We need a low robot that drives under a loaded rack, lifts it and carries it to a work station. It's for a warehouse operator who runs the fleet, does the repairs and pays for them, so worn parts must come off without stripping the machine. The racks weigh up to 400 kg loaded. They have four corner legs with 650 mm clear between them both ways, and a flat underside 330 mm above the floor. The legs must come at least 25 mm off a level floor, within 4 seconds. The load's centre can sit 70 mm off the middle and 450 mm above the rack's underside. Aisles are tight: the robot has to turn on the spot under a lifted rack while the rack keeps facing the same way.

The floor is painted concrete, indoors, with 5 % ramps between halls that it must take loaded. I want at least 1.8 m/s empty and 1.3 m/s loaded, 7 hours of mixed work on a charge, and a recharge in under 2 hours. The docks exist already: two contacts 50 mm apart, 67 mm above the floor, giving 15 A. Code labels are stuck on the floor and under the middle of each rack, and the robot must read both, also with a rack on top. People walk in the same aisles, bump into things and kick covers, so ISO 3691-4 applies. Keep it under 105 kg so that two people with a small hoist can handle it.

Think 1,200 a year and a middle price: not the cheapest, but no luxury. We're a mobile robot builder with hand assembly. That number won't pay for stamping tools, so please don't count on them.

---

**1. The rack's legs and underside set the envelope**

The legs' inner corners lie on a circle of 650 × √2 = 919 mm. The robot must turn inside it, so its bumpers end on an 816 mm circle, which leaves 52 mm at each leg. The body is 545 mm wide and 780 long. Lowered, it is 302 mm high and passes 28 mm under the rack. A 60 mm stroke takes its top to 362 mm and the legs 32 mm off the floor.

**2. A rigid chassis would hang its drive wheels at the ramp**

Two drive wheels in the middle and four castors let the robot spin about its centre. With the castors 530 mm apart on a rigid frame, the drive wheels would hang 265 × 0.05 / 2 = 6.6 mm clear at the foot of a ramp.

Sprung drive wheels are the usual cure. A loaded stop at 1 m/s² down the ramp needs 493 + 242 = 735 N of grip, or about 1.2 kN on the wheels at a friction of 0.6. Springs that strong would lift the empty robot, which weighs 912 N. Even the 0.5 m/s² that section 5 allows needs 489 / 0.6 = 815 N, which would leave the empty robot's four castors under 100 N together.

So the chassis is two cast frames, hinged 52 mm behind the axle on two 20 mm pins. The load stands on both frames and presses the drive wheels down in proportion. The ramp's foot folds the hinge by 2.9 + 0.6 = 3.5°, or 3.7° in reverse, when the castors trail the other way. A 12 mm pin in a 20 mm hole, 57 mm from the hinge, stops it at 4°.

**3. Wheel drives**

The ramp asks 242 N × 0.08 m / 2 = 9.7 N m of each wheel. A 400 W servo with a 12:1 wheel reducer gives 1.27 × 12 × 0.94 = 14 N m, and the driver allows 28 at its peak. The remainder covers a rolling resistance of 2 % of the weight. At 1,430°/s the 160 mm wheel runs at 2 m/s. The reducer's taper bearings carry the wheel, so there is no separate axle.

**4. One motor lifts on both frames**

A scissor with 350 mm arms, folded to 80 mm, would need 4.17 kN / tan 13° = 18 kN at its sliding foot. Four screw columns would bind when the frames fold, unless every one were jointed.

I use a crank linkage instead. The motor's crank turns the front cross shaft through a connecting rod, and two tie rods turn the rear shaft with it.

- At the front, 45 mm arms push a yoke up through links. Two 25 mm guide rods keep the yoke upright, and its pins are the carrier's pivot.
- At the rear, 60 mm arms carry 35 mm rollers in level slots under the carrier. They can travel along the slots when the chassis folds.

Load, carrier and plate weigh 4.17 kN. On the worst lever of 31 mm, with 15 N m of friction, that takes 144 N m. The 160:1 reducer is rated at 210, and the motor gives 1.27 × 160 × 0.9 = 183. The driver limits the lift to 4.6 kN, and to 6.5 at its peak. A 6208 bearing beside the crank supports it against the rod's side load. The rod acts 39 mm further out, so the reducer's own bearings still take some of the tilt.

The yoke pins are the most stressed pieces I have checked here. Braking with the load toward one front corner puts roughly 3.3 kN on one, 22 mm out from the yoke. Even with no help from its link, that bends the 12 mm pin with 73 N m, about 430 MPa, so it is hardened 42CrMo4, which yields at about 900.

**5. Braking tries to tip the rack over the yoke**

The pivot lies 148 mm ahead of the axle. With the load's centre 70 mm forward and 540 mm above the raised pivot, the rack starts to tip at 9.81 × 78 / 540 = 1.4 m/s². A 5 % descent adds 0.49, so a stop at 1 m/s² there would pass that. The motor drivers must therefore hold loaded stops to 0.5 m/s², or 0.99 on the descent; that limit isn't in the model yet. For harder ones the slots also enclose the rollers from below, and the rear frame with its battery holds the carrier down.

**6. The rack stands still while the robot turns**

A centre post would block the view of the rack's label. The plate therefore turns on a slewing ring of 280 mm bore, and a camera looks up through it. A second camera looks down through the front frame.

A 200 W servo works through 20:1 and 152/19 teeth, 160:1 in all: 0.64 × 160 × 0.8 = 82 N m. On the ramp, a load 70 mm off centre needs only 400 × 9.81 × 0.05 × 0.07 = 14 N m to hold. A skirt rises with the ring to keep hands out, and still reaches 11 mm into the shroud at full height.

**7. Stopping, charging and wires across moving joints**

A safety scanner looks out under the plate's front. It, both bumpers and both stop buttons go to a safety controller, which watches the braking ramp and then removes torque, brake supply and motor power. Contact and stop-button trips need a manual reset.

The 51.2 V, 20 Ah battery sits on the rear frame. An ideal diode, and a relay that closes once a charger is measured, keep its voltage off the charging contacts.

Leads cross the chassis hinge between clips on both frames, except those of the two label cameras, which hang free. The turning motor's leads hang free between a hanger on the carrier and a post, and bend no tighter than 12 diameters. Nothing on the plate needs a wire.

**8. Making, at 1,200 a year**

- Frames and carrier: A356, gravity die cast, then milled and jig drilled. The number pays for dies, and casting gives towers, ribs and bosses in one piece.
- Covers: PC-ABS mouldings with walls of 2.5 to 3 mm and draft. One shell serves both ends, and each arch trim serves two opposite corners.
- Cranks on the cross shafts, links and rods: S355, laser cut and bored. Brackets: sheet, laser cut and bent. Neither needs a stamping tool.
- Pins and guide rods: hardened and ground, running in replaceable dry bushes.
- Plate: 12 mm 6061, laser cut and routed. A self-adhesive rubber ring, 2 mm thick and cut by knife, faces it.
- Bought: servos, reducers, slewing ring, castors, rollers, battery, drivers and sensors.

**9. Assembly and service**

1. Pin the frames together; fit castors and dowels.
2. Bolt down each drive unit, then its wheel.
3. Fit tray, boards, computer, cameras and safety controller.
4. Fit guides and lift drive, lower the linkage between the towers, and push in its stub pins.
5. Fit the lift switches, motor drivers and yoke. Slide the carrier forward over the rollers and pin it.
6. Add scanner, turning drive, skirt, ring and pinion.
7. Fit panel, trims, bumper and hood at the front, then the same at the rear, with the battery before the hood. The plate goes on last.

A wheel comes off after three screws in its cap and six bolts, sideways through its 168 mm arch. The plate has eight screws on top, and each hood four from below.

**10. Check against the brief**

What still has to be worked out below isn't in the model yet, and holds up its release.

- Between and inside the legs: met, 545 mm wide, 816 mm circle.
- Under the rack: met, 302 mm. Legs raised: met on the level, 32 mm; clearance at the ramp's foot is to be tested.
- Lift time: met by drive speed, 60 / 20 = 3 s.
- 400 kg, off centre: motor force met, 4.6 kN against 4.17; the lift reducer's side load is to be tested. The rack rests on the plate by friction alone, and a stop on the ramp asks 0.99 / 9.81 = 0.10, or 1.2 / 9.81 = 0.12 under the spring brakes. I don't trust bare paint to give that, hence the rubber ring: to be tested. Stability to be tested; I estimate that the rear castors lift at 1.6 m/s². Stops at 1 m/s² would come too close to that, with 1.49 on the descent, so loaded ones have to be held to 0.5, or 0.99 on the descent. From 1.5 m/s they take 1.5² / (2 × 0.5) = 2.25 m; the scanner's fields must reach further by its response and a margin, to be worked out. Missed where the spring brakes stop the load: they give 2 × 2 N m × 12 / 0.08 m = 600 N, or 600 / 493 = 1.2 m/s². Weaker ones that still hold the 242 N of the ramp have to be worked out.
- Rack keeps its heading: met while the robot spins at no more than the plate's 90°/s; the plate turns without limit.
- Ramp: peak drive torque met, 9.7 + 3.9 = 13.6 N m of 28. Continuous torque isn't shown: 13.6 of 14 is too close while the 2 % rolling resistance is a guess. It has to be measured, and if it is higher, the wheel reducers need a higher ratio. Braking grip to be tested: at the crest the drive wheels may keep only about 1,150 N. A stop at 1 m/s² would ask a friction of 0.64 there, where I count on 0.6; the 0.5 m/s² of loaded stops asks (247 + 242) / 1,150 = 0.43.
- Speed: met, 2 m/s empty and 1.5 loaded.
- 7 hours: to be tested. 1,024 Wh allows 146 W on average.
- Recharge: about 20 Ah / (15 - 1.1) A = 1.4 h, with 1.1 A for the electronics; to be tested.
- Docks: pitch and height met, 50 and 67 mm. The contacts lie 16 mm behind the bumper's face, so the docks' reach is to be tested.
- Labels: both cameras have a clear view; reading to be tested.
- ISO 3691-4: missed until reversing with a rack lifted is barred, as said below. Stop circuit laid out for PL d; to be tested.
- Knocks on the covers: to be tested.
- Mass: met, 93 kg.
- Repairs: partly met. Wheels come off from outside and castors from below, but rollers and lift bushes need the carrier off, and a battery change needs plate and rear hood off. The carrier must come off whole, with ring, skirt and turning drive; a way to its yoke pins, and one for skirt and turning motor past yoke and battery, have to be worked out. Can the operator accept the battery's way out?
- No stamping tools: met. Price: not costed; the cost of one robot at 1,200 a year has to be worked out.

Weak spots, still open: nothing but the treads gives sideways, so the floor must be even to about 2 mm across the wheels. It has to be measured before the robot runs there, and ground even where it is rougher, or a drive wheel loses grip. The operator has yet to be asked whether he will do that; if not, the front and the rear pair of castors each need a mounting that rocks sideways. Loaded starts and reversing on ramps must be gentle; the motor drivers need an acceleration limit, to be worked out. No scanner looks backwards, so the safety controller must hold reversing to a creep that the rear bumper can stop, at a speed still to be worked out. With a rack lifted it must bar reversing altogether, and that is missed: the lift switches report only to the sensor box, and a safe signal from the lift has to be worked out.

design.py (build123d, millimetres) builds the pieces and their assembly, and ends with product, the parts list, where each made piece names the folder of its shop programs. Its other words: bodies: what moves as one, the first standing still; joins: how the copies of a body hold; joints: a tree, each at 0 in the pose drawn; stops: copies that meet at the end of a range; loops: pins that close a linkage; couples: gears, screws, belts and cables; rolls: how it runs on the floor; cables: drawn only; order: each copy with the way it comes from, and how far; show: about six seconds of the product at work; along: threaded on before the wire is fixed; carries: the load of its use; yearly: how many are made in a year; spec: the ratings, loads, sizes and flows of such a product; drives: what moves each axis; tools: tool points with their payload. Part 1 of 5:

FILE: design.py
"""Under-rack lifting mobile robot, 400 kg: hinged chassis, two drive wheels, crank lift and turntable."""

import functools
import math

from build123d import *


# The front is at -y, the robot's left side at +x, the origin on the floor under the drive axle.
SIDES = (1, -1)
WIDTH = 545
LENGTH = 780
HEIGHT = 302
STROKE = 60
PAYLOAD = 400

# Shell: its outline at the top edge is a bowed end, corners about the spin axis and straight sides
SHELL_TOP = 195
SHELL_BOTTOM = 52.5
SHELL_PLAN = dict(side=251, end=370, bow=850, spin=388, bow_blend=120, side_blend=45)
SHELL_LEAN = 2.5
WALL = 3
MOULD_DRAFT, LEAST_DRAFT = 1.5, 0.6
SHELL_FLANGE = 14
SEAM = 5.2  # each hood ends this far from the middle
FLARE_X, FLARE_KNEE, FLARE_TOP = 263.5, 76, 96
FLARE_START, FLARE_FULL = 262, 175
BEZEL_PROUD, BEZEL_X, BEZEL_TOP = 4, 250, 163
WINDOW_X, WINDOW_TOP = 233, 156
LABEL_Y, LABEL_BOTTOM, LABEL_SINK = (112, 274), 127, 0.6  # the sunk field for the robot's number
POSTS = [(s * 233, -y) for s in SIDES for y in (135, 262)]
POST_LENGTH = 150
HOOD_SCREWS = [(s * 90, -352) for s in SIDES]
POST_FLATS, POST_STUD, POST_THREAD_L = 13, 10, 12
SHELL_STOPS, SHELL_STOP_TOP = [(s * 254.2, -160) for s in SIDES], 60  # they back the shell's free lower edge

# Decks and their shrouds
DECK_TOP = 227
DECK_PLAN = dict(side=221, end=361, bow=560, spin=369, bow_blend=150, side_blend=40)
SHROUD_TOP = 275
SHROUD_SEAM = 8.5
FRONT_SHROUD = [(211, 0), (202, -103), (63, -226), (0, -229)]
REAR_SHROUD = [(211, 0), (208.5, -168), (167, -255), (0, -258)]
SHROUD_OPENING, SHROUD_DRIVE_OPENING = 201, 48  # radii round the skirt and round its bulge
REAR_OPENING_SHIFT = 14  # room for the chassis to fold
LIDAR_Y, LIDAR_OPENING = -317, 66
DECK_WINDOW_W, DECK_WINDOW_TOP = 80, 222

# Wheel arches: radius and centre height where they leave the shell, and at the lip
ARCH_BASE_X, ARCH_BASE_R, ARCH_BASE_Z = 250, 120, 71
ARCH_LIP_R, ARCH_BORE_R = 89, 84
ARCH_SPLAY = 3
ARCH_RIBS = [(-25, 180), (-75, 155)]  # y and lower end of the ribs that back each trim
TRIM_SCREWS = [(228, -100), (240, -100)]

# End panels
PANEL_X, PANEL_TOP, PANEL_FACE = 236, 158, -0.5
STRIP_X, STRIP_BOTTOM, STRIP_TOP, STRIP_RECESS_TOP, STRIP_FLOOR = 226, 130, 143.5, 149, -5
STRIP_BEVEL, STRIP_BEVEL_ANGLE = 5, 14  # the facet at each end of the light strip
PANEL_LINE_Z, PANEL_LINE_X, PANEL_LINE_W, PANEL_LINE_R = 71, 222, 1.2, 4  # the seam round the panel's middle field
PANEL_RIBS, PANEL_RIB_END, PANEL_RIB_GAP = [s * x for s in SIDES for x in (60, 185)], 153, 0.4  # on the shell
STOP_AT, STOP_POCKET, STOP_FLOOR = (-167, 98), (54, 56), 332
CAMERA_WINDOW, CAMERA_WINDOW_Z, CAMERA_FACE = (98, 27), 72.5, 368
RANGE_SENSORS, RANGE_SENSOR_D = [(s * 54, 103) for s in SIDES], 11
RANGE_SENSOR_EAR = 16
BUTTONS = [(x, z) for x in (140, 182) for z in (114, 84)]
BUTTON_D, BUTTON_HOLE, BUTTON_SINK = 16, 16.5, 2
PANEL_BOSS_Y, PANEL_BOSS_X = 362, 59
SCREEN_WINDOW, SCREEN_Z, SCREEN_BOSS_X = (72, 40), 104, 48
CHARGE_WINDOW, CHARGE_Z, CHARGE_PITCH = (84, 20), 67, 50
PANEL_SCREWS = [(s * x, -y) for s in SIDES for x, y in ((75, 349), (220, 300))]
BUMPER_ENDS, BUMPER_BOTTOM, BUMPER_SIDE = (224, 290), 34, 265  # the front one, the rear one

# Plate
PLATE_W, PLATE_L, PLATE_T, PLATE_BOW, PLATE_CORNER, PLATE_ROUND, PLATE_CHAMFER = 504, 724, 12, 1000, 115, 5, 1
PLATE_OPENING, PLATE_CIRCLE, PLATE_RECESS, PLATE_RECESS_DEPTH = 270, 356, 30, 6
PLATE_HOLES, PLATE_HOLE_D = [(150, -250), (-150, 250)], 24
PLATE_POCKET, PLATE_POCKET_Y, PLATE_POCKET_R = (120, 74), 254, 3
PLATE_POCKET_DEPTH = 9
PLATE_PILOT, PLATE_PILOT_DEPTH = 334, 2
FACING_D, FACING_T = (276, 428), 2  # the rubber ring on top, between the opening and the pocket

WELL_D, WELL_H, WELL_WALL, WELL_SCREW_CIRCLE, WELL_BOSS_D = 279, 21.5, 2.5, 254, 16
WELL_PANE_D, WELL_PANE_T, WELL_OPENING = 150, 3, 138

# Skirt: it rises with the carrier and keeps hands from under the ring. Its lower edge stays inside the shroud for the whole stroke
LIFT_SKIRT_OVERLAP = 11
LIFT_SKIRT_BORE, LIFT_SKIRT_BULGE, LIFT_SKIRT_WALL, LIFT_SKIRT_RIM = 389, 85, 2.8, 376
LIFT_SKIRT_Z = (SHROUD_TOP - STROKE - LIFT_SKIRT_OVERLAP, 284)
LIFT_SKIRT_LUGS, LIFT_SKIRT_LUG_D = (0, 105, 200, 285), 18

# Drive wheels
WHEEL_D, HUB_D = 160, 140
AXLE_Z = WHEEL_D / 2
HUB_X, HUB_BACK, HUB_FRONT, TYRE_EDGE = 254, -15, 17.5, 4
HUB_DRUM, HUB_BORE = 124, 20
HUB_GROOVES, HUB_GROOVE = (-9.5, 6), (6, 2)  # where they begin; width and depth. They key the tyre
CAP_D, CAP_T, CAP_SINK, CAP_CIRCLE, CAP_THREAD_L = 106, 2.5, 1.5, 34, 7
HUB_HOLE_CIRCLE, HUB_HOLE_D, HUB_HOLES = 115, 4, 8
WHEEL_BOLT_CIRCLE, WHEEL_BOLT_SEAT = 50, 9

# Frames: only the skirt is seen
GROUND_CLEARANCE = 30
FLOOR_TOP = 37  # the dies part here
RIM_TOP, RIM_OFFSET, SKIRT_X, WHEEL_GAP = 52, 3, 264, 78
CAST_WALL, CAST_DRAFT, CAST_STOCK = 6, 2, 1.5
FLOOR_BOSS_D, SKIRT_END_WALL = 8, 5  # the M4 bosses and the corners of the skirt stay slim enough to be fed through the floor
PLATFORM_TOP, PLATFORM_CEILING, PLATFORM_CORNER, PLATFORM_NOSE = 78, 71, 65, 343
FRONT_PLATFORM_BACK, REAR_PLATFORM_FRONT = -45, 196
FLOOR_BACK, FLOOR_OPENING, FLOOR_BEVEL = 28, 96, 8
FLOOR_RIB_T, FLOOR_COLLAR_D = 10, 106  # a rib and a collar tie the hinge forks together behind the camera's opening
GATE_FLAT = 372  # where the gate is milled away
CASTOR_X, CASTOR_Y = 117, 265
CASTOR_HEIGHT, CASTOR_PLATE, CASTOR_PLATE_T, CASTOR_HOLES, CASTOR_WHEEL, CASTOR_TREAD, CASTOR_WEB, CASTOR_TRAIL = 70, 76, 5, 60, 50, 17, 12, 25
BOSS_TOP, CASTOR_PAD, BUMPER_LEAD = 82, 104, (-110, 44)
HINGE_Y, HINGE_Z, HINGE_SWING, PIN_D, PIN_CHAMFER = 52, 64, 4, 20, 1  # the foot of a 5 % ramp folds the hinge by 3.5 degrees
EYE_X, FORK_GAP, FORK_CUT, FORK_START, EYE_END = (120, 142), 1.8, 100, 36, 67
CUTTER_D = 20  # the end mill whose radius the milled faces run out in
CHEEK_X, CHEEK_WAIST, REAR_RIB_WAIST, REAR_RIB_TOP = (103.5, 158), 48, 72, 80
HINGE_STOP_Y, HINGE_STOP_Z, HINGE_STOP_D, HINGE_STOP_L, HINGE_STOP_HOLE, HINGE_STOP_PRESS = 53, 121, 12, 36, 20, 0.03
TOWER_X, TOWER_FACE, TOWER_DRAFT = (122.5, 140), 124, 1.2
TOWER_HEAD, TOWER_CUT = 22, 20  # its top above the shaft, and the end of its milled face below it

# Drive mounts and wheel reducers
MOUNT_T, MOUNT_EAR_T, MOUNT_ROOT = 30, 20, 4.5
MOUNT_BOLT_ROWS = (7.5, 22.5)
DRIVE_MOUNT_X, DRIVE_MOUNT_D, DRIVE_MOUNT_EAR, DRIVE_BOLT_Y = 190, 100, 71, 61
DOWEL_D, DOWEL_L, DOWEL_PRESS, DOWEL_PLAY, DRIVE_DOWEL_Y, LIFT_DOWEL_Y = 6, 20, 0.02, 0.03, 53, 51
REDUCER_SPIGOT, WHEEL_REDUCER_CIRCLE, WHEEL_REDUCER_FLANGE_T, WHEEL_REDUCER_THREAD_L = 80, 90, 7, 15
WHEEL_RATIO, LIFT_RATIO, TURN_RATIO = 12, 160, 20

# Servo motors: the standard 60 mm face (spigot 50, four holes on 70, shaft 14 x 30)
SERVO_FRAME, SERVO_SPIGOT, SERVO_CIRCLE, SERVO_SHAFT, SERVO_SHAFT_L, SERVO_FLANGE_T = 60, 50, 70, 14, 30, 7
SERVO_400_L, SERVO_200_L = 125, 95

# Lift linkage. The front cranks push the carrier's pivot up through links. The rear cranks carry rollers, which run in level
# tracks under the carrier, so that nothing lays over when the chassis folds. The pivot is the line about which braking would tip the rack.
SHAFTS = FRONT_SHAFT, REAR_SHAFT = (-185, 175), (60, 192)  # y, z
PIVOT = PIVOT_Y, PIVOT_Z = -148, 212
LIFT_ARMS, TIE_ARMS, TIE_ARM_ANGLE = (45, 60), (50, 67), -90  # front and rear; the angle is from the lift arm
LINK_L, LINK_T, LINK_EYE, LINK_W, LINK_PIN, LINK_X, LINK_PIN_SINK = 67, 10, 28, 18, 12, 64.5, 4
TIE_L, TIE_X = 245, 97.5
ROD_L, ROD_T, ROD_EYE, ROD_PIN, ROD_PIN_HEAD = 85, 15, 32, 16, (24, 11)
TWIN_PIN_HEAD, TWIN_PIN_TAIL, TWIN_PIN_CLIP = (22, 5), 15.5, 12
ROLLER_D, ROLLER_W, ROLLER_HEAD, ROLLER_FLANGE, ROLLER_STUD_L, ROLLER_THREAD_L = 35, 18, 19.5, 27.6, 32.5, 17  # cam follower KR35, stud 16
TRACK_X, TRACK_T, TRACK_Y, TRACK_NECK, TRACK_SLOT_END, TRACK_PLAY = 98, 15, (91, 160), 152, 132, 0.1
TRACK_JAW, TRACK_TOP, TRACK_SCREWS = 30, 77, [(y, 63) for y in (106, 136)]  # heights from the middle of its slot
CRANK_X, CRANK_T, CRANK_HUB, CRANK_BORE, CRANK_EYE = 76, 20, 52, 35, 30
KEY_W, KEY_H, KEY_DEPTH, KEY_X = 10, 8, 5, CRANK_X + CRANK_T / 2  # DIN 6885
SHAFT_D, SHAFT_END, SHAFT_BORE_DEPTH = 40, 122, 32
STUB_SCREW_X, STUB_PULL_THREAD_L = 104, 12
SET_GROOVE = (6.5, 1)  # width and depth, for a set screw's tip
LIFT_MOTOR_Y, LIFT_MOTOR_Z, THROW, MOTOR_CRANK_X, MOTOR_CRANK_HUB, MOTOR_CRANK_D = -269, 149, 34, 40, 50, 122
CRANK_STOP_R, CRANK_STOP_ANGLE, CRANK_STOP_SEAT, CRANK_HORN_W = 57, -112, 22, 16
LIFT_STOPS = (-0.3, STROKE + 0.1)  # the hard stops lie just beyond the stroke, so that the crank does not strike them in work
CRANK_SHOULDER_D, CRANK_RECESS_D, CRANK_RECESS_DEPTH, CRANK_WASHER = 45, 34, 8, (9, 28, 3)
LIFT_MOUNT_X, LIFT_MOUNT_W, LIFT_MOUNT_HEAD, LIFT_MOUNT_EAR, LIFT_BOLT_Y, LIFT_PAD = 8, 96, 52, 69, 60, 80
LIFT_REDUCER_D, LIFT_REDUCER_L, LIFT_REDUCER_CIRCLE, LIFT_REDUCER_SINK = 100, 100, 100, 9
LIFT_SHAFT, LIFT_COLLAR, LIFT_COLLAR_L, LIFT_KEY_W, LIFT_SHAFT_THREAD_L = 25, 35, 5, 8, 19  # a DIN 6885 key, a DIN 332 centre thread
LIFT_JOURNAL, BEARING_W = 40, 18  # ball bearing 6208 on the crank's sleeve: it shares the mount's bore with the reducer's spigot
YOKE_X, YOKE_W, YOKE_H, YOKE_FRONT, YOKE_SOCKET, YOKE_SOCKET_D, YOKE_PRESS = 63, 70, 30, 18, 25, 24, 0.04
YOKE_PIN_SEAT, YOKE_PIN_JOURNAL, YOKE_PIN_HEAD, YOKE_SCREW_X = 36, 32, (18, 6), 34
GUIDE_X, GUIDE_Y, GUIDE_D, GUIDE_SEAT, GUIDE_BOX, GUIDE_BOX_ROOF = 38, -120, 25, 105, (136, 62), 13
GUIDE_BUSH_D, GUIDE_BUSH_L, GUIDE_PILOT_L, GUIDE_FLANGE, GUIDE_FLANGE_T, GUIDE_BUSH_CIRCLE = 40, 70, 12, 50, 10, 54
GUIDE_FOOT = GUIDE_SEAT - GUIDE_PILOT_L - STROKE
GUIDE_L = PIVOT_Z - YOKE_H / 2 + YOKE_SOCKET - GUIDE_FOOT

# Carrier, slewing ring and turning drive
CARRIER_PARTING, CARRIER_TOP, CARRIER_BORE, CARRIER_D, CARRIER_SPIGOT_H = 246, 264, 266, 328, 3
FRONT_EAR_X, REAR_EAR_X, EAR_R, EAR_DRAFT, EAR_GUSSET, EAR_CUT, EAR_PAD_TOP = (76, 93.8), (77, TRACK_X), 15, 3, 25, 241, 253
EAR_FOOT_D = 12  # under the rear ears, so that the casting stands level on the mill
RING_BORE, RING_RACE, RING_H, RING_STEP, RING_BOLT_CIRCLE, RING_BOLT_SEAT = 280, 325, 22, 2, 302, 15
MODULE, RING_TEETH, PINION_TEETH, GEAR_FACE, BACKLASH = 2.5, 152, 19, 18, 0.15
PINION_ANGLE, PINION_RECESS, PINION_RECESS_DEPTH, PINION_KEYWAY = 44, 20, 6, 9.3
TURN_PAD_BOTTOM, TURN_PAD_TOP, TURN_PAD_D, TURN_PAD_SLOT, TURN_REDUCER_L = 244, 254, 84, 25, 70
GUARD_BORE, GUARD_H, GUARD_ROOF, GUARD_FLOOR, GUARD_RING_GAP = 57, 32.5, 1.5, 5, 2.5
GUARD_REACH, GUARD_CHEEK = 49, 5.5  # its cheeks narrow the gap under the ring, and let the home flag pass
CARRIER_GATE_FLAT = 162.5  # where its gate is milled away
CARRIER_LUGS, CARRIER_LUG_D = (12, 150, 270), 26  # they clamp it on the mill; the first takes the home switch

# Brackets and electrics
BRACKET_T, BEND_R, TRAY_T = 3, 4, 2
CAMERA_SHELF, CAMERA_BRACKET_W, CAMERA_LEG_Y, CAMERA_FOOT_Y, CAMERA_SHELF_END, CAMERA_EARS = 143, 72, -56, -88, 36, 28
CAMERA_SCREWS = [(s * 20, -78) for s in SIDES]
LIDAR_BRACKET_X, LIDAR_BRACKET_Y, LIDAR_LIP = (-37.5, 38), (-346, -236), 18
LIDAR_SCREWS, LIDAR_HOLES = [(LIFT_MOUNT_X + MOUNT_T / 2, y) for y in (-270, -246)], 40
LIDAR_BASE_TOP, LIDAR_TOP, LIDAR_PLUG_Z = 225, 279, 213
SWITCH_LEG_X, SWITCH_FOOT_X, SWITCH_BRACKET_Y, SWITCH_BRACKET_TOP = 101.5, 135, (-313, -235), 160
SWITCH_SCREWS, SWITCH_L, SWITCH_HOLE, SWITCH_FACE_X, SWITCH_GAP = [(125, y) for y in (-280, -250)], 30, 8.5, 88.5, 1.5
LIFT_SWITCHES = [(-302, 146), (-243, 138)]  # lowered, raised
DRIVER_AT, DRIVER_SIZE, DRIVER_HOLES, DRIVER_PLUG_PITCH, DRIVER_PLUG_H = (162, -136), (32, 140, 95), 154, 22, 14
DRIVER_CHOPPER, DRIVER_SAFETY = (-61, 70), (-10, 21)  # its plugs on the finned side (y, z) and on one end (x, z)
SAFETY_AT, SAFETY_SIZE, SAFETY_HOLES = (-211, -193), (44, 86, 78), 100
RESISTOR_AT, RESISTOR_SIZE, RESISTOR_HOLES = (211, -193), (46, 88, 26), (36, 70)
BATTERY_SIZE, BATTERY_Y, BATTERY_PLUGS = (270, 128, 130), 274, (30, 60)
STRAP_W, STRAP_SCREW_X, STRAP_END, STRAP_PAD, STRAP_PAD_X = 36, 154, 164, (60, 30, 4), 98
TRAY_Z, TRAY_SIZE, TRAY_Y, TRAY_LIP, TRAY_SHELF_Z, TRAY_SHELF_END = 44, (228, 104), 139, 16, 90, 60
TRAY_SCREWS = [(s * 80, TRAY_Y + y) for s in SIDES for y in (-30, 30)]
BOARD_SIZE, BOARD_CORNER, BOARD_T, BOARD_X, BOARD_HOLES, STANDOFF_L = (104, 96), 3, 1.6, 54, (94, 86), 8
POWER_SOCKETS = {
    "battery": (-24, 27), "left driver": (2, -38), "right driver": (-24, -38), "charge": (12, 39), "safety": (-44, -20), "rear stop": (-44, -2), "bumper": (-44, 8), "link": (-44, 21),
}  # fmt: skip
CONTROL_SOCKETS = {"trunk": (8, -39), "link": (40, -8), "battery": (24, 33), "computer": (-42, 26), "screen": (-28, 39), "lamp": (-12, 39), "speaker": (42, 22)}
COMPUTER_AT, COMPUTER_SIZE, COMPUTER_HOLES, COMPUTER_PORTS = (-184, 140), (72, 84, 54), 96, (-15, -3, 9, 21, 33)
SENSOR_BOX, SENSOR_BOX_Y, SENSOR_BOX_HOLES = (140, 40, 25), -173, 154
SPEAKER_AT, SPEAKER_FRAME, SPEAKER_HOLES, SPEAKER_PORT = (196, 128), 52, 42, 40
FLAG_HEAD, SLEEVE_BORE, SLEEVE_D, SLEEVE_Y = (13, 5.3), 3.2, 5, -359.5

# Cable clips on both sides of the hinge and beside the battery: seat, bore, and the way to the screw
CLIP_W, CLIP_T, CLIP_REACH, CLIP_LEGS = 10, 1.2, 8, 2.6
SHELF_CLIPS = [((x, 68, TRAY_SHELF_Z), bore, way) for x, bore, way in ((56, 10, 0), (30, 10, 0), (-48, 12, 180), (-2, 7, 0))]  # left and right supply, trunk, safety lead
PLATFORM_CLIPS = [((x, y, PLATFORM_TOP), bore, way) for x, y, bore, way in ((95, -94, 10, 45), (-95, -94, 10, 135), (-94, -132, 12, 180), (-140, -49.5, 7, 270))]
BATTERY_CLIP = ((-170, 221, PLATFORM_TOP), 10, 0)
CROSSING_CLIP_Z, CROSSING_CLIP_BORE = 114, 10  # on the camera bracket's leg, for the leads from the left side to the safety controller

# The turning drive's leads flex only between two clips 200 apart: one under a hanger on the carrier, and one on a post of the
# front frame, at the height of half the stroke. Both clips point outward, which bows the leads
HANGER_LUG, HANGER_L, HANGER_FLATS, HANGER_THREAD_L, LOOP_POST = 25, 80, 8, 8, (196, -120)
LOOP_CLIP_BORE, LOOP_CLIP_REACH, LOOP_CLIP_WAYS = 12, 9, (195, 160)

# Standard threads: pitch; cap screws: head diameter and key; button heads: diameter, height and key
PITCH = {3: 0.5, 4: 0.7, 5: 0.8, 6: 1, 8: 1.25, 10: 1.5}
CLEARANCE = {3: 3.4, 4: 4.5, 5: 5.5, 6: 6.6, 8: 9}
COUNTERBORE = {5: 10, 6: 11, 8: 14}
CAP_HEAD = {3: (5.5, 2.5), 4: (7, 3), 5: (8.5, 4), 6: (10, 5), 8: (13, 6)}
BUTTON_HEAD = {4: (7.6, 2.2, 2.5), 5: (9.5, 2.75, 3), 8: (14, 4.4, 5)}
PIN_THREAD, PIN_THREAD_L, PIN_HEAD = 10, 16, (18, 8, 6)  # ISO 7379 shoulder screw of 12; head: diameter, height and key
LEAD_IN = 0.5
TAP_RUN_OUT = 3  # pitches of drilled hole under a blind thread
REAMER_RUN_OUT = 0.5  # drilled hole under a blind reamed one

UP, DOWN = (Align.CENTER, Align.CENTER, Align.MIN), (Align.CENTER, Align.CENTER, Align.MAX)


def tan(degrees):
    return math.tan(math.radians(degrees))


def polar(radius, degrees, centre=(0, 0)):
    return centre[0] + radius * math.cos(math.radians(degrees)), centre[1] + radius * math.sin(math.radians(degrees))


def circle_of(diameter, count, start=0, centre=(0, 0)):
    return [polar(diameter / 2, start + 360 * k / count, centre) for k in range(count)]


def grid_of(across, along, centre=(0, 0)):
    return [(centre[0] + i * across / 2, centre[1] + j * along / 2) for i in SIDES for j in SIDES]


def heading(start, end):
    return math.degrees(math.atan2(end[1] - start[1], end[0] - start[0]))


def corner_angle(first, second, opposite):
    """The angle between two sides of a triangle."""
    return math.degrees(math.acos((first**2 + second**2 - opposite**2) / (2 * first * second)))


def turned(points):
    """The same places on the rear half."""
    return [(-x, -y) for x, y in points]


def clip_screw(clip):
    seat, bore, way = clip
    return polar(bore / 2 + CLIP_REACH, way, seat)


def facing(origin, way):
    """A place whose z axis points along way."""
    return Location(Plane(origin, z_dir=way))


def arm_angle(lift):
    """Where the front cranks' lift arms point at a height of the lift."""
    pivot = PIVOT_Y, PIVOT_Z + lift
    return heading(FRONT_SHAFT, pivot) - corner_angle(LIFT_ARMS[0], math.dist(FRONT_SHAFT, pivot), LINK_L)


def tie_pin(lift):
    """The front end of the tie rods; the connecting rod ends there too."""
    return polar(TIE_ARMS[0], arm_angle(lift) + TIE_ARM_ANGLE, FRONT_SHAFT)


def throw_angle(lift):
    """Where the motor's crank points. It swings through below, which keeps its rod in line with the pin's way."""
    motor, pin = (LIFT_MOTOR_Y, LIFT_MOTOR_Z), tie_pin(lift)
    return heading(motor, pin) - corner_angle(THROW, math.dist(motor, pin), ROD_L)


# The linkage as it stands lowered, in (y, z)
ARM_ANGLES = arm_angle(0), heading(REAR_SHAFT, tie_pin(0)) + corner_angle(TIE_ARMS[1], math.dist(REAR_SHAFT, tie_pin(0)), TIE_L) - TIE_ARM_ANGLE
LINK_PIN_AT, ROLLER_AT = (polar(*arm) for arm in zip(LIFT_ARMS, ARM_ANGLES, SHAFTS))
TIE_PINS = [polar(arm, angle + TIE_ARM_ANGLE, shaft) for arm, angle, shaft in zip(TIE_ARMS, ARM_ANGLES, SHAFTS)]
TRACK_BOLTS = [(y, ROLLER_AT[1] + z) for y, z in TRACK_SCREWS]
CARRIER_EARS = [(FRONT_EAR_X, [PIVOT], EAR_GUSSET), (REAR_EAR_X, TRACK_BOLTS, EAR_DRAFT)]  # faces, holes, and the lean of the rear edge
TOWER_TOPS = [z + TOWER_HEAD for _, z in SHAFTS]
LIFT_MOTOR = (LIFT_MOTOR_Y, LIFT_MOTOR_Z)
THROW_ANGLE = throw_angle(0)
CRANK_STOP_AT = polar(CRANK_STOP_R, CRANK_STOP_ANGLE)  # from the motor's axis
CRANK_PIN_AT = polar(THROW, THROW_ANGLE, LIFT_MOTOR)
LUG_HOLES = [polar(PLATE_CIRCLE / 2, angle) for angle in CARRIER_LUGS]
HOME_SWITCH_AT, HANGER_AT = LUG_HOLES[0], polar(PLATE_CIRCLE / 2, HANGER_LUG)
LIFT_SKIRT_BOLTS = [polar(PLATE_CIRCLE / 2, angle) for angle in LIFT_SKIRT_LUGS]
WELL_BOLTS = circle_of(WELL_SCREW_CIRCLE, 3, 30)
PINION_AT = polar(MODULE * (RING_TEETH + PINION_TEETH) / 2, PINION_ANGLE)

# Hole patterns that the frames share with what is screwed to them
FRONT_CASTORS = [(s * CASTOR_X, -CASTOR_Y) for s in SIDES]
REAR_CASTORS = [(s * CASTOR_X, CASTOR_Y) for s in SIDES]
FRONT_CASTOR_BOLTS = [p for c in FRONT_CASTORS for p in grid_of(CASTOR_HOLES, CASTOR_HOLES, c)]
REAR_CASTOR_BOLTS = [p for c in REAR_CASTORS for p in grid_of(CASTOR_HOLES, CASTOR_HOLES, c)]
DRIVE_BOLTS = [(s * (DRIVE_MOUNT_X + x), t * DRIVE_BOLT_Y) for s in SIDES for t in SIDES for x in MOUNT_BOLT_ROWS]
LIFT_BOLTS = [(LIFT_MOUNT_X + x, LIFT_MOTOR_Y + t * LIFT_BOLT_Y) for t in SIDES for x in MOUNT_BOLT_ROWS]
DRIVE_DOWELS = [(s * (DRIVE_MOUNT_X + MOUNT_T / 2), t * DRIVE_DOWEL_Y) for s in SIDES for t in SIDES]
LIFT_DOWELS = [(LIFT_MOUNT_X + MOUNT_T / 2, LIFT_MOTOR_Y + t * LIFT_DOWEL_Y) for t in SIDES]
GUIDES = [(s * GUIDE_X, GUIDE_Y) for s in SIDES]
GUIDE_BOLTS = [p for g in GUIDES for p in circle_of(GUIDE_BUSH_CIRCLE, 4, 45, g)]
DRIVER_BOLTS = [(s * DRIVER_AT[0], DRIVER_AT[1] + t * DRIVER_HOLES / 2) for s in SIDES for t in SIDES]
TRIM_BOLTS = [(s * x, y) for s in SIDES for x, y in TRIM_SCREWS]
SENSOR_BOX_BOLTS = [(s * SENSOR_BOX_HOLES / 2, SENSOR_BOX_Y) for s in SIDES]
SAFETY_BOLTS = [(SAFETY_AT[0], SAFETY_AT[1] + t * SAFETY_HOLES / 2) for t in SIDES]
RESISTOR_BOLTS = grid_of(*RESISTOR_HOLES, RESISTOR_AT)[::3]
STRAP_BOLTS = [(s * STRAP_SCREW_X, CASTOR_Y) for s in SIDES]
COMPUTER_BOLTS = [(COMPUTER_AT[0], COMPUTER_AT[1] + t * COMPUTER_HOLES / 2) for t in SIDES]
SPEAKER_BOLTS = grid_of(SPEAKER_HOLES, SPEAKER_HOLES, SPEAKER_AT)
BOARD_BOLTS = [p for s in SIDES for p in grid_of(*BOARD_HOLES, (s * BOARD_X, 0))]
RING_BOLTS = circle_of(RING_BOLT_CIRCLE, 8)
PLATE_BOLTS = circle_of(PLATE_CIRCLE, 8, 22.5)
SERVO_BOLTS = circle_of(SERVO_CIRCLE, 4, 45)
TURN_BOLTS = circle_of(SERVO_CIRCLE, 4, 45, PINION_AT)
POST_SEAT = SHELL_TOP - WALL - POST_LENGTH
LIFT_MOUNT_TOP = LIFT_MOTOR_Z + LIFT_MOUNT_HEAD
WELL_Z = CARRIER_TOP + CARRIER_SPIGOT_H
COMPUTER_SEAT = FLOOR_TOP + 4


def blind_thread(d, depth):
    """The room of a blind tapped hole, from z = 0 down."""
    core = d - PITCH[d]
    bottom = depth + TAP_RUN_OUT * PITCH[d]
    with BuildPart() as room:
        with BuildSketch(Plane.XZ):
            Polygon((0, 0), (0, -bottom - core / 2 / tan(59)), (core / 2, -bottom), (core / 2, -depth), (d / 2, -depth), (d / 2, 0), align=None)
        revolve(axis=Axis.Z)
    return room.part


def revolved(*profile):
    """A solid of revolution about z from (radius, z) corners."""
    with BuildPart() as body:
        with BuildSketch(Plane.XZ):
            with BuildLine():
                Polyline(*profile, close=True)
            make_face()
        revolve(axis=Axis.Z)
    return body.part


def outlined(*corners):
    """A flat face from its corners, in either order."""
    area = sum(p[0] * q[1] - q[0] * p[1] for p, q in zip(corners, corners[1:] + corners[:1]))
    return Face(Wire.make_polygon(corners if area > 0 else corners[::-1]))


# ---------------------------------------------------------------- Hoods


@functools.cache
def half_plan(side, end, bow, spin, bow_blend, side_blend, offset=0):
    """The front half of the body's outline, run on past the middle."""
    with BuildSketch() as plan:
        with Locations((0, 100)):
            Rectangle(2 * (side + offset), 2 * end, align=(Align.CENTER, Align.MAX))
        Circle(spin + offset, mode=Mode.INTERSECT)
        with Locations((0, bow - end)):
            Circle(bow + offset, mode=Mode.INTERSECT)
        fillet(plan.vertices().group_by(Axis.Y, tol_digits=2)[0], bow_blend + offset)
        fillet(plan.vertices().group_by(Axis.Y, tol_digits=2)[-2], side_blend + offset)
    return plan.sketch


def lean_at(z):
    return (SHELL_TOP - z) * tan(SHELL_LEAN)


@functools.cache
def skin(offset, top=SHELL_TOP, bottom=40):
    """All that lies within the shell's leaning face, moved outward by offset."""
    with BuildPart() as body:
        with BuildSketch(Plane.XY.offset(bottom)):
            add(half_plan(**SHELL_PLAN, offset=offset + lean_at(bottom)))
        extrude(amount=top - bottom, taper=SHELL_LEAN)
    return body.part


def on_panel(x, z, sink=0):
    """The place at x and z on an end panel's face, its z axis pointing outward."""
    grow = PANEL_FACE + lean_at(z)
    arcs = [(SHELL_PLAN["bow"] + grow, SHELL_PLAN["bow"] - SHELL_PLAN["end"]), (SHELL_PLAN["spin"] + grow, 0)]
    y, radius, centre = max((c - math.sqrt(r * r - x * x), r, c) for r, c in arcs)
    way = Vector(x / radius, (y - centre) / radius, tan(SHELL_LEAN)).normalized()
    return Location(Plane(Vector(x, y, z) - way * sink, x_dir=Vector(0, 0, 1).cross(way), z_dir=way))


def arch_outline(radius, centre_z):
    with BuildSketch() as outline:
        with BuildLine():
            knee = polar(radius, ARCH_SPLAY, (0, centre_z))
            foot = knee[0] + (knee[1] - 20) * tan(ARCH_SPLAY)
            ThreePointArc(knee, (0, centre_z + radius), (-knee[0], knee[1]))
            Polyline((-knee[0], knee[1]), (-foot, 20), (foot, 20), knee)
        make_face()
    return outline.sketch


@functools.cache
def arch_body(grow=0, inward=0, lip=0):
    """The cone of the left wheel arch: wider by grow, run on inward, and its lip set back by lip."""
    slope = (ARCH_BASE_R - ARCH_LIP_R) / (WIDTH / 2 - ARCH_BASE_X)
    with BuildPart() as body:
        with BuildSketch(Plane.YZ.offset(ARCH_BASE_X)):
            add(arch_outline(ARCH_BASE_R + grow, ARCH_BASE_Z))
        with BuildSketch(Plane.YZ.offset(WIDTH / 2 - lip)):
            add(arch_outline(ARCH_LIP_R + grow + lip * slope, AXLE_Z - lip * (AXLE_Z - ARCH_BASE_Z) / (WIDTH / 2 - ARCH_BASE_X)))
        loft(ruled=True)
        if inward:
            extrude(body.faces().sort_by(Axis.X)[0], amount=inward)
    return body.part


@functools.cache
def shell_body(inset):
    """The shell as a solid, with its flares and the rim round the panel, set in by inset."""
    with BuildPart() as bezel:
        with BuildSketch(Plane.XZ.offset(250)) as outline:
            with Locations((0, 40)):
                Trapezoid(2 * (BEZEL_X - inset), BEZEL_TOP - inset - 40, 90 - SHELL_LEAN, align=(Align.CENTER, Align.MIN))
            fillet(outline.vertices().group_by(Axis.Y)[-1], 10 - inset)
        extrude(amount=150)
        add(skin(BEZEL_PROUD - inset), mode=Mode.INTERSECT)
    with BuildPart() as flares:
        x = FLARE_X - inset
        with BuildSketch(Plane.XZ.offset(60)):
            knee = x - (FLARE_KNEE - 40) * tan(MOULD_DRAFT)
            add(outlined((x, 40), (knee, FLARE_KNEE), (x - 9, FLARE_TOP), (9 - x, FLARE_TOP), (-knee, FLARE_KNEE), (-x, 40)))
        extrude(amount=FLARE_START - 60)
        with BuildSketch(Plane.XY.offset(30)):
            add(outlined((x + 8, 0), (x + 8, 85 - FLARE_FULL), (x - 7, -FLARE_START - 8), (7 - x, -FLARE_START - 8), (-x - 8, 85 - FLARE_FULL), (-x - 8, 0)))
        extrude(amount=80, taper=SHELL_LEAN, mode=Mode.INTERSECT)
    with BuildPart() as body:
        add(skin(-inset, SHELL_TOP - inset))
        add([bezel.part, flares.part])
    return body.part


@functools.cache
def shell_window():
    with BuildPart() as window:
        with BuildSketch(Plane.XZ.offset(290)) as outline:
            with Locations((0, 30)):
                Trapezoid(2 * WINDOW_X, WINDOW_TOP - 30, 90 - MOULD_DRAFT, align=(Align.CENTER, Align.MIN))
            fillet(outline.vertices().group_by(Axis.Y)[-1], 6)
        extrude(amount=160)
    return window.part


@functools.cache
def behind_seam(seam=SEAM, z=SHELL_TOP):
    """What lies behind a hood's seam, which opens upward."""
    with BuildPart() as rest:
        with BuildSketch(Plane.YZ):
            add(outlined((-seam + (z - 20) * tan(MOULD_DRAFT), 20), (200, 20), (200, 320), (-seam - (320 - z) * tan(MOULD_DRAFT), 320)))
        extrude(amount=330, both=True)
    return rest.part


@functools.cache
def shell_opening():
    """The opening inside the shell's top flange, which leaves a tab at each screw."""
    with BuildPart() as opening:
        with BuildSketch(Plane.XY.offset(SHELL_TOP - 2 * WALL)):
            add(half_plan(**SHELL_PLAN, offset=-SHELL_FLANGE))
            with Locations(*[(x + math.copysign(10, x), y) for x, y in POSTS]):
                SlotCenterToCenter(20, 18, mode=Mode.SUBTRACT)
            with Locations(*[(x, y - 10) for x, y in HOOD_SCREWS]):
                SlotCenterToCenter(20, 16, rotation=90, mode=Mode.SUBTRACT)
        extrude(amount=3 * WALL)
    return opening.part


def panel_rib(x):
    """It reaches down behind the panel's top edge, and takes a blow on the stop button."""
    edge, top, back = on_panel(x, PANEL_TOP), SHELL_TOP - WALL / 2, WALL + PANEL_RIB_GAP
    with BuildPart() as rib:
        with BuildSketch(Plane.XY.offset(top)):
            Rectangle(2.6, 40)
        extrude(amount=PANEL_RIB_END - top, taper=LEAST_DRAFT)
        with BuildSketch(Plane.YZ):
            add(outlined((1, PANEL_TOP + 3), (2.5, top), (14, top), (11, PANEL_RIB_END), (back + 1.2, PANEL_RIB_END), (back + 0.1, PANEL_TOP - 2), (back, PANEL_TOP + 3)))
        extrude(amount=5, both=True, mode=Mode.INTERSECT)
    return Pos(x, edge.position.Y) * Rot(0, 0, heading((0, 0), tuple(Plane(edge).z_dir)) + 90) * rib.part


def label_field():
    """It runs out at the top edge, the way that the shell leaves its mould."""
    with BuildPart() as field:
        with BuildSketch(Plane.YZ.offset(-200)) as outline:
            with Locations((-sum(LABEL_Y) / 2, LABEL_BOTTOM)):
                Trapezoid(LABEL_Y[1] - LABEL_Y[0], SHELL_TOP - LABEL_BOTTOM + 1, 90 + MOULD_DRAFT, align=(Align.CENTER, Align.MIN))
            fillet(outline.vertices().group_by(Axis.Y)[0], 4)
        extrude(amount=80, dir=(-1, 0, 0))
        add(skin(-LABEL_SINK, SHELL_TOP + 2), mode=Mode.SUBTRACT)
    return field.part


@functools.cache
def make_shell():
    with BuildPart() as shell:
        add(shell_body(0))
        add(shell_body(WALL), mode=Mode.SUBTRACT)
        split(bisect_by=Plane.XY.offset(SHELL_BOTTOM))
        add([behind_seam(), shell_window(), shell_opening(), label_field()], mode=Mode.SUBTRACT)
        arch = arch_body(0.5, 8)
        add(arch, mode=Mode.SUBTRACT)
        add(arch.mirror(Plane.YZ), mode=Mode.SUBTRACT)
        for y, end in ARCH_RIBS:
            with BuildSketch(Plane.XY.offset(SHELL_TOP - WALL / 2)):
                with Locations(*[(s * (ARCH_BASE_X - 6.3), y) for s in SIDES]):
                    Rectangle(12, 2.4)
            extrude(amount=end - SHELL_TOP + WALL / 2, taper=LEAST_DRAFT)
        add([panel_rib(x) for x in PANEL_RIBS])
        with Locations(*[(*p, SHELL_TOP) for p in POSTS + HOOD_SCREWS]):
            Cylinder(CLEARANCE[5] / 2, 4 * WALL, mode=Mode.SUBTRACT)
    return shell.part


@functools.cache
def bevel_body(inset):
    """The bevelled deck as a solid, set in by inset; the room inside runs on below the rim."""
    share = inset / (DECK_TOP - SHELL_TOP)

    def section(up):
        sizes = {k: v + up * (DECK_PLAN[k] - v) for k, v in SHELL_PLAN.items()}
        sizes["side"] -= 0.35 * inset  # the sides slope most
        return half_plan(**sizes, offset=-inset)

    with BuildPart() as body:
        with BuildSketch(Plane.XY.offset(SHELL_TOP - inset)):
            add(section(-share))
        with BuildSketch(Plane.XY.offset(DECK_TOP - inset)):
            add(section(1 - share))
        loft(ruled=True)
        if inset < WALL:
            fillet([e for e in body.edges().group_by(Axis.Z)[-1] if e.center().Y < 99], 4 - inset)
    return body.part


@functools.cache
def shroud_plan(rear, inset):
    half = REAR_SHROUD if rear else FRONT_SHROUD
    corners = [(half[0][0], 60), *half[1:], *[(-x, y) for x, y in half[-2:0:-1]], (-half[0][0], 60)]
    corners[0] = (half[0][0] + (half[0][0] - half[1][0]) * 60 / -half[1][1], 60)
    corners[-1] = (-corners[0][0], 60)
    with BuildSketch() as plan:
        add(outlined(*corners))
        fillet([v for v in plan.vertices() if v.Y < 0 and abs(v.X) > 1], 14)
        fillet(plan.vertices().sort_by(Axis.Y)[0], 900)
        if inset:
            offset(amount=-inset)
    return plan.sketch


@functools.cache
def shroud_body(rear, inset):
    with BuildPart() as body:
        with BuildSketch(Plane.XY.offset(DECK_TOP - 2 * WALL)):
            add(shroud_plan(rear, inset))
        extrude(amount=SHROUD_TOP - inset - DECK_TOP + 2 * WALL, taper=MOULD_DRAFT)
    return body.part


@functools.cache
def deck_window_prism(grow=0):
    with BuildPart() as prism:
        with BuildSketch(Plane.XZ.offset(350)):
            with Locations((0, SHELL_TOP - 10)):
                Trapezoid(DECK_WINDOW_W + 2 * grow, DECK_WINDOW_TOP + min(grow, 0) - SHELL_TOP + 10, 90 - MOULD_DRAFT, align=(Align.CENTER, Align.MIN))
        extrude(amount=80)
    return prism.part


@functools.cache
def deck(rear):
    with BuildPart() as cover:
        add(shroud_body(rear, 0))
        add(behind_seam(SHROUD_SEAM, DECK_TOP), mode=Mode.SUBTRACT)
        add(bevel_body(0))
        add(bevel_body(WALL), mode=Mode.SUBTRACT)
        add(shroud_body(rear, WALL), mode=Mode.SUBTRACT)
        add(behind_seam(), mode=Mode.SUBTRACT)
        with BuildSketch(Plane.XY.offset(SHROUD_TOP - 2 * WALL)):
            with Locations((0, -REAR_OPENING_SHIFT * rear)):
                Circle(SHROUD_OPENING)
            if rear:
                with Locations(*turned([PINION_AT])):
                    SlotCenterToCenter(2 * REAR_OPENING_SHIFT, 2 * SHROUD_DRIVE_OPENING, rotation=90)
                    with Locations(*[Location(polar(30, PINION_ANGLE, (0, s * REAR_OPENING_SHIFT)), PINION_ANGLE) for s in SIDES]):
                        Rectangle(60, 2 * SHROUD_DRIVE_OPENING)
                add(shroud_plan(rear, WALL + 1.5), mode=Mode.INTERSECT)
        extrude(amount=3 * WALL, mode=Mode.SUBTRACT)
        if not rear:
            with BuildSketch(Plane.XY.offset(DECK_TOP - 2 * WALL)):
                with Locations((0, LIDAR_Y)):
                    RectangleRounded(LIDAR_OPENING, LIDAR_OPENING, 4)
            extrude(amount=3 * WALL, mode=Mode.SUBTRACT)
            add(deck_window_prism(), mode=Mode.SUBTRACT)
        with BuildPart():  # bosses for the brass inserts
            with Locations(*[(*p, SHELL_TOP) for p in POSTS + HOOD_SCREWS]):
                Cone(5.5, 5.8, DECK_TOP - SHELL_TOP, align=UP)
            add(bevel_body(WALL / 2), mode=Mode.INTERSECT)
            with BuildPart(mode=Mode.SUBTRACT):
                with Locations(*[(*p, SHELL_TOP) for p in POSTS + HOOD_SCREWS]):
                    add(revolved((0, 0), (3, 0), (3, 8.5), (2.7, DECK_TOP - SHELL_TOP), (0, DECK_TOP - SHELL_TOP)))
    return cover.part


def make_front_deck():
    return deck(False)


def make_rear_deck():
    return deck(True)


@functools.cache
def make_deck_window():
    with BuildPart() as outside:
        with Locations((0, -370, 205)):
            Box(120, 60, 60)
        add([bevel_body(WALL), deck_window_prism(-0.4)], mode=Mode.SUBTRACT)
    with BuildPart() as window:
        add(deck_window_prism(7))  # its two side flanges are bonded behind the deck
        add(bevel_body(0), mode=Mode.INTERSECT)
        add(bevel_body(WALL + 1.5), mode=Mode.SUBTRACT)
        add(outside.part, mode=Mode.SUBTRACT)
        split(bisect_by=Plane((0, WALL - SHELL_PLAN["end"], SHELL_TOP + 0.3), z_dir=(0, tan(LEAST_DRAFT), 1)))
    return window.part

def foot(screw, outward, reach):
    """A cover's foot, slotted for its screws from the inside. It thickens outward, the way that it leaves the mould; two gussets tie it to the wall."""
    with BuildPart() as tab:
        with BuildSketch():
            add(outlined((-6, -8), (reach[1], -9), (reach[1], 9), (-6, 8)))
            add(outlined((-7, -2.6), (reach[0], -CLEARANCE[4] / 2), (reach[0], CLEARANCE[4] / 2), (-7, 2.6)), mode=Mode.SUBTRACT)
            with Locations((reach[0], 0)):
                Circle(CLEARANCE[4] / 2, mode=Mode.SUBTRACT)
        extrude(amount=2 * WALL)
        split(bisect_by=Plane((0, 0, WALL), z_dir=(-tan(LEAST_DRAFT), 0, 1)), keep=Keep.BOTTOM)
        with BuildPart():
            with BuildSketch():
                add([outlined((-6, s * 8), (reach[1], s * 9), (reach[1], s * 5.8), (-6, s * 6.4)) for s in SIDES])
            extrude(amount=reach[1] + 10)
            split(bisect_by=Plane((-6, 0, 2), z_dir=(-1, 0, 1)), keep=Keep.BOTTOM)
    return Pos(*screw, SHELL_BOTTOM) * Rot(0, 0, outward) * tab.part


@functools.cache
def make_left_trim():
    with BuildPart() as trim:
        add(arch_body())
        add(arch_body(-5, 2, WALL), mode=Mode.SUBTRACT)
        with BuildSketch(Plane.YZ.offset(ARCH_BASE_X)):
            with Locations((0, AXLE_Z)):
                Circle(ARCH_BORE_R)
        extrude(amount=30, mode=Mode.SUBTRACT)
        with BuildPart():
            add(foot(TRIM_SCREWS[0], 0, (math.dist(*TRIM_SCREWS), 44)))
            add(arch_body(-1, 40, 1), mode=Mode.INTERSECT)
        split(bisect_by=Plane.XY.offset(SHELL_BOTTOM))
        add(behind_seam(), mode=Mode.SUBTRACT)
    return trim.part


def make_right_trim():
    with BuildPart() as trim:
        add(make_left_trim())
        mirror(about=Plane.YZ, mode=Mode.REPLACE)
    return trim.part


def panel_band(x, z0, z1, outer, inner, corner=0, draft=0):
    """A strip of an end panel between two offsets of the shell's face; with draft it widens outward."""
    grow = 2 * 90 * tan(draft)
    with BuildPart() as band:
        with BuildSketch(Plane.XZ.offset(400)):
            with Locations((0, (z0 + z1) / 2)):
                if corner:
                    RectangleRounded(2 * x + grow, z1 - z0 + grow, corner + grow / 2)
                else:
                    Rectangle(2 * x, z1 - z0)
        extrude(amount=-120, taper=draft)
        add(skin(outer), mode=Mode.INTERSECT)
        add(skin(inner), mode=Mode.SUBTRACT)
    return band.part


@functools.cache
def panel_recesses(rear):
    """What is sunk into an end panel from outside."""
    with BuildPart() as line:
        with BuildSketch(Plane.XZ.offset(280)):
            with Locations((0, (PANEL_LINE_Z + STRIP_TOP) / 2)):
                for way, mode in zip(SIDES, (Mode.ADD, Mode.SUBTRACT)):
                    grow = way * PANEL_LINE_W
                    RectangleRounded(2 * PANEL_LINE_X + grow, STRIP_TOP - PANEL_LINE_Z + grow, PANEL_LINE_R + grow / 2, mode=mode)
            w, h, z = (*CHARGE_WINDOW, CHARGE_Z) if rear else (*CAMERA_WINDOW, CAMERA_WINDOW_Z)
            with Locations((0, z)):
                SlotOverall(w + 5 + 2 * PANEL_LINE_W, h + 5 + 2 * PANEL_LINE_W)
                SlotOverall(w + 5, h + 5, mode=Mode.SUBTRACT)
            with Locations((0, PANEL_LINE_Z - PANEL_LINE_W / 2)):
                Rectangle(200, 30, align=(Align.CENTER, Align.MAX), mode=Mode.SUBTRACT)
        extrude(amount=120)
        add(skin(PANEL_FACE - 0.7), mode=Mode.SUBTRACT)
    with BuildPart() as pocket:
        with BuildSketch(Plane.XZ.offset(STOP_FLOOR + 50)):
            with Locations(STOP_AT):
                RectangleRounded(STOP_POCKET[0] + 1, STOP_POCKET[1] + 1, 11)
        extrude(amount=-50, taper=MOULD_DRAFT)
    seats = [] if rear else [on_panel(x, z, BUTTON_SINK) * revolved((0, 0), (9.6, 0), (13.6, 6), (0, 6)) for x, z in BUTTONS]
    return [panel_band(STRIP_X, STRIP_BOTTOM, STRIP_RECESS_TOP, 6, STRIP_FLOOR, 2, LEAST_DRAFT), line.part, pocket.part, *seats]


@functools.cache
def moulded_panel(rear):
    """An end panel as it leaves the mould. The rear one is."""
    bosses = [(s * PANEL_BOSS_X, CHARGE_Z if rear else CAMERA_WINDOW_Z) for s in SIDES]
    bosses += [(s * SCREEN_BOSS_X, SCREEN_Z) for s in SIDES] if rear else [(x - math.copysign(RANGE_SENSOR_EAR, x), z) for x, z in RANGE_SENSORS]
    with BuildPart() as back:
        with BuildSketch(Plane.XZ.offset(STOP_FLOOR + 50)):
            with Locations(STOP_AT):
                RectangleRounded(STOP_POCKET[0] + 1 + 2 * WALL, STOP_POCKET[1] + 1 + 2 * WALL, 11 + WALL)
        extrude(amount=-50 - WALL, taper=MOULD_DRAFT)
        with BuildSketch(Plane.XZ.offset(PANEL_BOSS_Y + 15)):
            with Locations(*bosses):
                Circle(4)
            if not rear:
                with Locations(*RANGE_SENSORS):
                    Circle(RANGE_SENSOR_D / 2 + 2.5)
        extrude(amount=-15, taper=1)
        if not rear:
            with BuildSketch(Plane.XZ.offset(PANEL_BOSS_Y + 17)):
                with Locations((0, CAMERA_WINDOW_Z)):
                    SlotOverall(CAMERA_WINDOW[0] + 6, CAMERA_WINDOW[1] + 6)
            extrude(amount=-15, taper=1)
        add([foot(screw, -90, (0, 45)) for screw in PANEL_SCREWS])
        add(skin(PANEL_FACE - WALL / 2), mode=Mode.INTERSECT)
    with BuildPart() as panel:
        add(panel_band(PANEL_X, SHELL_BOTTOM, PANEL_TOP, PANEL_FACE, PANEL_FACE - WALL))
        add(panel_band(STRIP_X + WALL, STRIP_BOTTOM - WALL, STRIP_RECESS_TOP + WALL, PANEL_FACE - 1, STRIP_FLOOR - WALL, 4, LEAST_DRAFT))
        add(back.part)
        if not rear:
            with Locations(*[on_panel(x, z, BUTTON_SINK + WALL) for x, z in BUTTONS]):
                Cone(11.5, 14.5, 3.5, align=UP)  # flat seats for the buttons' nuts
        add(panel_recesses(rear), mode=Mode.SUBTRACT)
        with BuildSketch(Plane.XZ.offset(PANEL_BOSS_Y - 3)):
            if rear:
                with Locations((0, SCREEN_Z)):
                    RectangleRounded(*SCREEN_WINDOW, 2)
                with Locations((0, CHARGE_Z)):
                    SlotOverall(*CHARGE_WINDOW)
            else:
                with Locations((0, CAMERA_WINDOW_Z)):
                    SlotOverall(CAMERA_WINDOW[0] + 0.4, CAMERA_WINDOW[1] + 0.4)
                with Locations(*RANGE_SENSORS):
                    Circle(RANGE_SENSOR_D / 2 + 0.2)
            with Locations((0, (STRIP_BOTTOM + STRIP_TOP) / 2)):
                Circle(2.6)  # for the lamp's lead
        extrude(amount=22, taper=LEAST_DRAFT, mode=Mode.SUBTRACT)
        with Locations(*[facing((x, -PANEL_BOSS_Y, z), (0, -1, 0)) for x, z in bosses]):
            Cylinder(1.15, 8.5, align=UP, mode=Mode.SUBTRACT)
        with Locations(facing((STOP_AT[0], -STOP_FLOOR, STOP_AT[1]), (0, -1, 0))):
            Cylinder(BUTTON_D / 2 + 0.1, 4 * WALL, mode=Mode.SUBTRACT)  # the standard 16 mm panel hole
    return panel.part


def make_front_panel():
    with BuildPart() as panel:
        add(moulded_panel(False))
        with Locations(*[on_panel(x, z, BUTTON_SINK) for x, z in BUTTONS]):
            Cylinder(BUTTON_HOLE / 2, 4 * WALL, mode=Mode.SUBTRACT)
    return panel.part


def make_rear_panel():
    return moulded_panel(True)


@functools.cache
def make_light_strip():
    with BuildPart() as lens:
        add(panel_band(STRIP_X - 0.5, STRIP_BOTTOM + 0.3, STRIP_TOP, STRIP_FLOOR + 3.3, STRIP_FLOOR, 1.6))
        add(panel_band(STRIP_X - 6, STRIP_BOTTOM + 2.5, STRIP_TOP - 2.2, STRIP_FLOOR + 1.5, STRIP_FLOOR - 2), mode=Mode.SUBTRACT)  # room for the lamp
        for side in SIDES:
            crease = on_panel(side * (STRIP_X - STRIP_BEVEL), (STRIP_BOTTOM + STRIP_TOP) / 2, PANEL_FACE - STRIP_FLOOR - 3.3)
            split(bisect_by=Plane(crease * Rot(0, side * STRIP_BEVEL_ANGLE, 0)), keep=Keep.BOTTOM)
    return lens.part


def make_led_tape():
    return panel_band(STRIP_X - 12, STRIP_BOTTOM + 3, STRIP_TOP - 2.7, STRIP_FLOOR + 1.2, STRIP_FLOOR)


def make_bumper(end):
    proud = LENGTH / 2 - SHELL_PLAN["end"]
    with BuildPart() as bumper:
        with BuildSketch(Plane.XY.offset(BUMPER_BOTTOM)):
            add(half_plan(**{**SHELL_PLAN, "side": BUMPER_SIDE - proud}, offset=proud))
        extrude(amount=RIM_TOP - BUMPER_BOTTOM)
        rims = [e for e in bumper.edges().filter_by(Axis.Z, reverse=True) if e.center().Y < 99]
        fillet(rims, 7)
        with BuildSketch(Plane.XY.offset(FLOOR_TOP)):
            add(half_plan(**SHELL_PLAN, offset=RIM_OFFSET))
        extrude(amount=20, taper=CAST_DRAFT, mode=Mode.SUBTRACT)
        extrude(Plane.XY.offset(FLOOR_TOP) * half_plan(**SHELL_PLAN, offset=RIM_OFFSET), amount=-5, mode=Mode.SUBTRACT)
        split(bisect_by=Plane.XZ.offset(end))
    return bumper.part


@functools.cache
def plate_outline():
    with BuildSketch() as outline:
        Rectangle(PLATE_W, 2 * PLATE_L)
        for side in SIDES:
            with Locations((0, side * (PLATE_BOW - PLATE_L / 2))):
                Circle(PLATE_BOW, mode=Mode.INTERSECT)
        fillet(outline.vertices(), PLATE_CORNER)
    return outline.sketch


@functools.cache
def make_plate():
    with BuildPart() as plate:
        extrude(plate_outline(), amount=PLATE_T, dir=(0, 0, 1))
        fillet(plate.edges().group_by(Axis.Z)[0], PLATE_ROUND)
        chamfer(plate.edges().group_by(Axis.Z)[-1], PLATE_CHAMFER)
        Cylinder(PLATE_PILOT / 2, PLATE_PILOT_DEPTH, align=UP, mode=Mode.SUBTRACT)
        with Locations((0, 0, PLATE_T)):
            Hole(PLATE_OPENING / 2)
            with Locations(*PLATE_HOLES):
                Hole(PLATE_HOLE_D / 2)
            with Locations(*PLATE_BOLTS):
                CounterBoreHole(CLEARANCE[8] / 2, PLATE_RECESS / 2, PLATE_RECESS_DEPTH)
        with BuildSketch(Plane.XY.offset(PLATE_T)):
            with Locations((0, PLATE_POCKET_Y)):
                RectangleRounded(*PLATE_POCKET, PLATE_POCKET_R)
        extrude(amount=-PLATE_POCKET_DEPTH, mode=Mode.SUBTRACT)
    return plate.part


def make_plate_facing():
    """It grips the rack, and leaves the plate's screws free."""
    with BuildPart() as facing:
        add(ring(*FACING_D, FACING_T))
        with Locations(*PLATE_BOLTS):
            Hole(PLATE_RECESS / 2 + 1)
    return facing.part


def well_body(inset):
    """The well as a solid, set in by inset; the pane lies in the sunk middle of its floor."""
    rim, seat, lean = WELL_D / 2 - inset, WELL_PANE_D / 2 + 0.3 + WELL_WALL - inset, tan(MOULD_DRAFT)
    with BuildPart() as body:
        with BuildSketch(Plane.XZ) as profile:
            add(outlined((0, inset - WELL_PANE_T), (seat, inset - WELL_PANE_T), (seat + WELL_PANE_T * lean, inset), (rim - (WELL_H - inset) * lean, inset), (rim, WELL_H), (0, WELL_H)))
            fillet(profile.vertices().sort_by(Axis.X)[-2], WELL_WALL + 0.5 - inset)
        revolve(axis=Axis.Z)
    return body.part


def make_well():
    with BuildPart() as well:
        add(well_body(0))
        add(well_body(WELL_WALL), mode=Mode.SUBTRACT)
        Hole(WELL_OPENING / 2)
        with Locations(*WELL_BOLTS):
            Hole(CLEARANCE[4] / 2)
    return well.part


def make_well_pane():
    with BuildPart() as pane:
        Cylinder(WELL_PANE_D / 2, WELL_PANE_T, align=UP)
    return pane.part


def lug_plan(angle, at, d):
    """A tongue from the carrier's ring out to a place."""
    with BuildSketch() as plan:
        with Locations(Location(polar(math.hypot(*at) - 25, angle), angle)):
            SlotCenterToCenter(50, d)
    return plan.sketch


@functools.cache
def lift_skirt_plan(grow):
    with BuildSketch() as plan:
        Circle(LIFT_SKIRT_BORE / 2 + grow)
        add(lug_plan(PINION_ANGLE, PINION_AT, LIFT_SKIRT_BULGE + 2 * grow))
        fillet([v for v in plan.vertices() if abs(math.hypot(v.X, v.Y) - LIFT_SKIRT_BORE / 2 - grow) < 0.01 and v.Y > 1], 5 - grow)
    return plan.sketch


def make_lift_skirt():
    """Its mould parts at the tabs, which lie on the carrier's lugs. Above them the pinion's guard stands in for the bulge."""
    wall = LIFT_SKIRT_WALL
    with BuildSketch() as hoop:
        add(lift_skirt_plan(wall))
        add(lift_skirt_plan(0), mode=Mode.SUBTRACT)
    with BuildSketch() as fence:
        add(hoop.sketch)
        with Locations(Location(polar(25, PINION_ANGLE, PINION_AT), PINION_ANGLE)):
            Rectangle(50, 2 * LIFT_SKIRT_BULGE, mode=Mode.SUBTRACT)
    with BuildSketch() as rim:
        Circle(LIFT_SKIRT_BORE / 2 + wall / 2)
        Circle(LIFT_SKIRT_RIM / 2, mode=Mode.SUBTRACT)
        add(lug_plan(PINION_ANGLE, PINION_AT, LIFT_SKIRT_BULGE + 4 * wall), mode=Mode.SUBTRACT)
        with Locations(*[Location(polar(PLATE_CIRCLE / 2 + 3, angle), angle) for angle in LIFT_SKIRT_LUGS]):
            RectangleRounded(22, LIFT_SKIRT_LUG_D, 3)
    with BuildPart() as skirt:
        add([drafted(hoop.sketch, TURN_PAD_TOP, LIFT_SKIRT_Z[0], LEAST_DRAFT), drafted(fence.sketch, TURN_PAD_TOP, LIFT_SKIRT_Z[1], LEAST_DRAFT)])
        extrude(Plane.XY.offset(TURN_PAD_TOP) * rim.sketch, amount=wall, dir=(0, 0, 1))
        with Locations(*[(*p, TURN_PAD_TOP) for p in LIFT_SKIRT_BOLTS]):
            Cylinder(CLEARANCE[4] / 2, wall, align=UP, mode=Mode.SUBTRACT)
    return skirt.part


# ---------------------------------------------------------------- Frames


def drafted(outline, z0, z1, draft=CAST_DRAFT, edge=0):
    """An outline at z0 drawn to z1 with draft, its far edge rounded."""
    with BuildPart() as body:
        extrude(Plane.XY.offset(z0) * outline, amount=z1 - z0, taper=draft)
        if edge:
            fillet(body.edges().group_by(Axis.Z)[-1 if z1 > z0 else 0], edge)
    return body.part
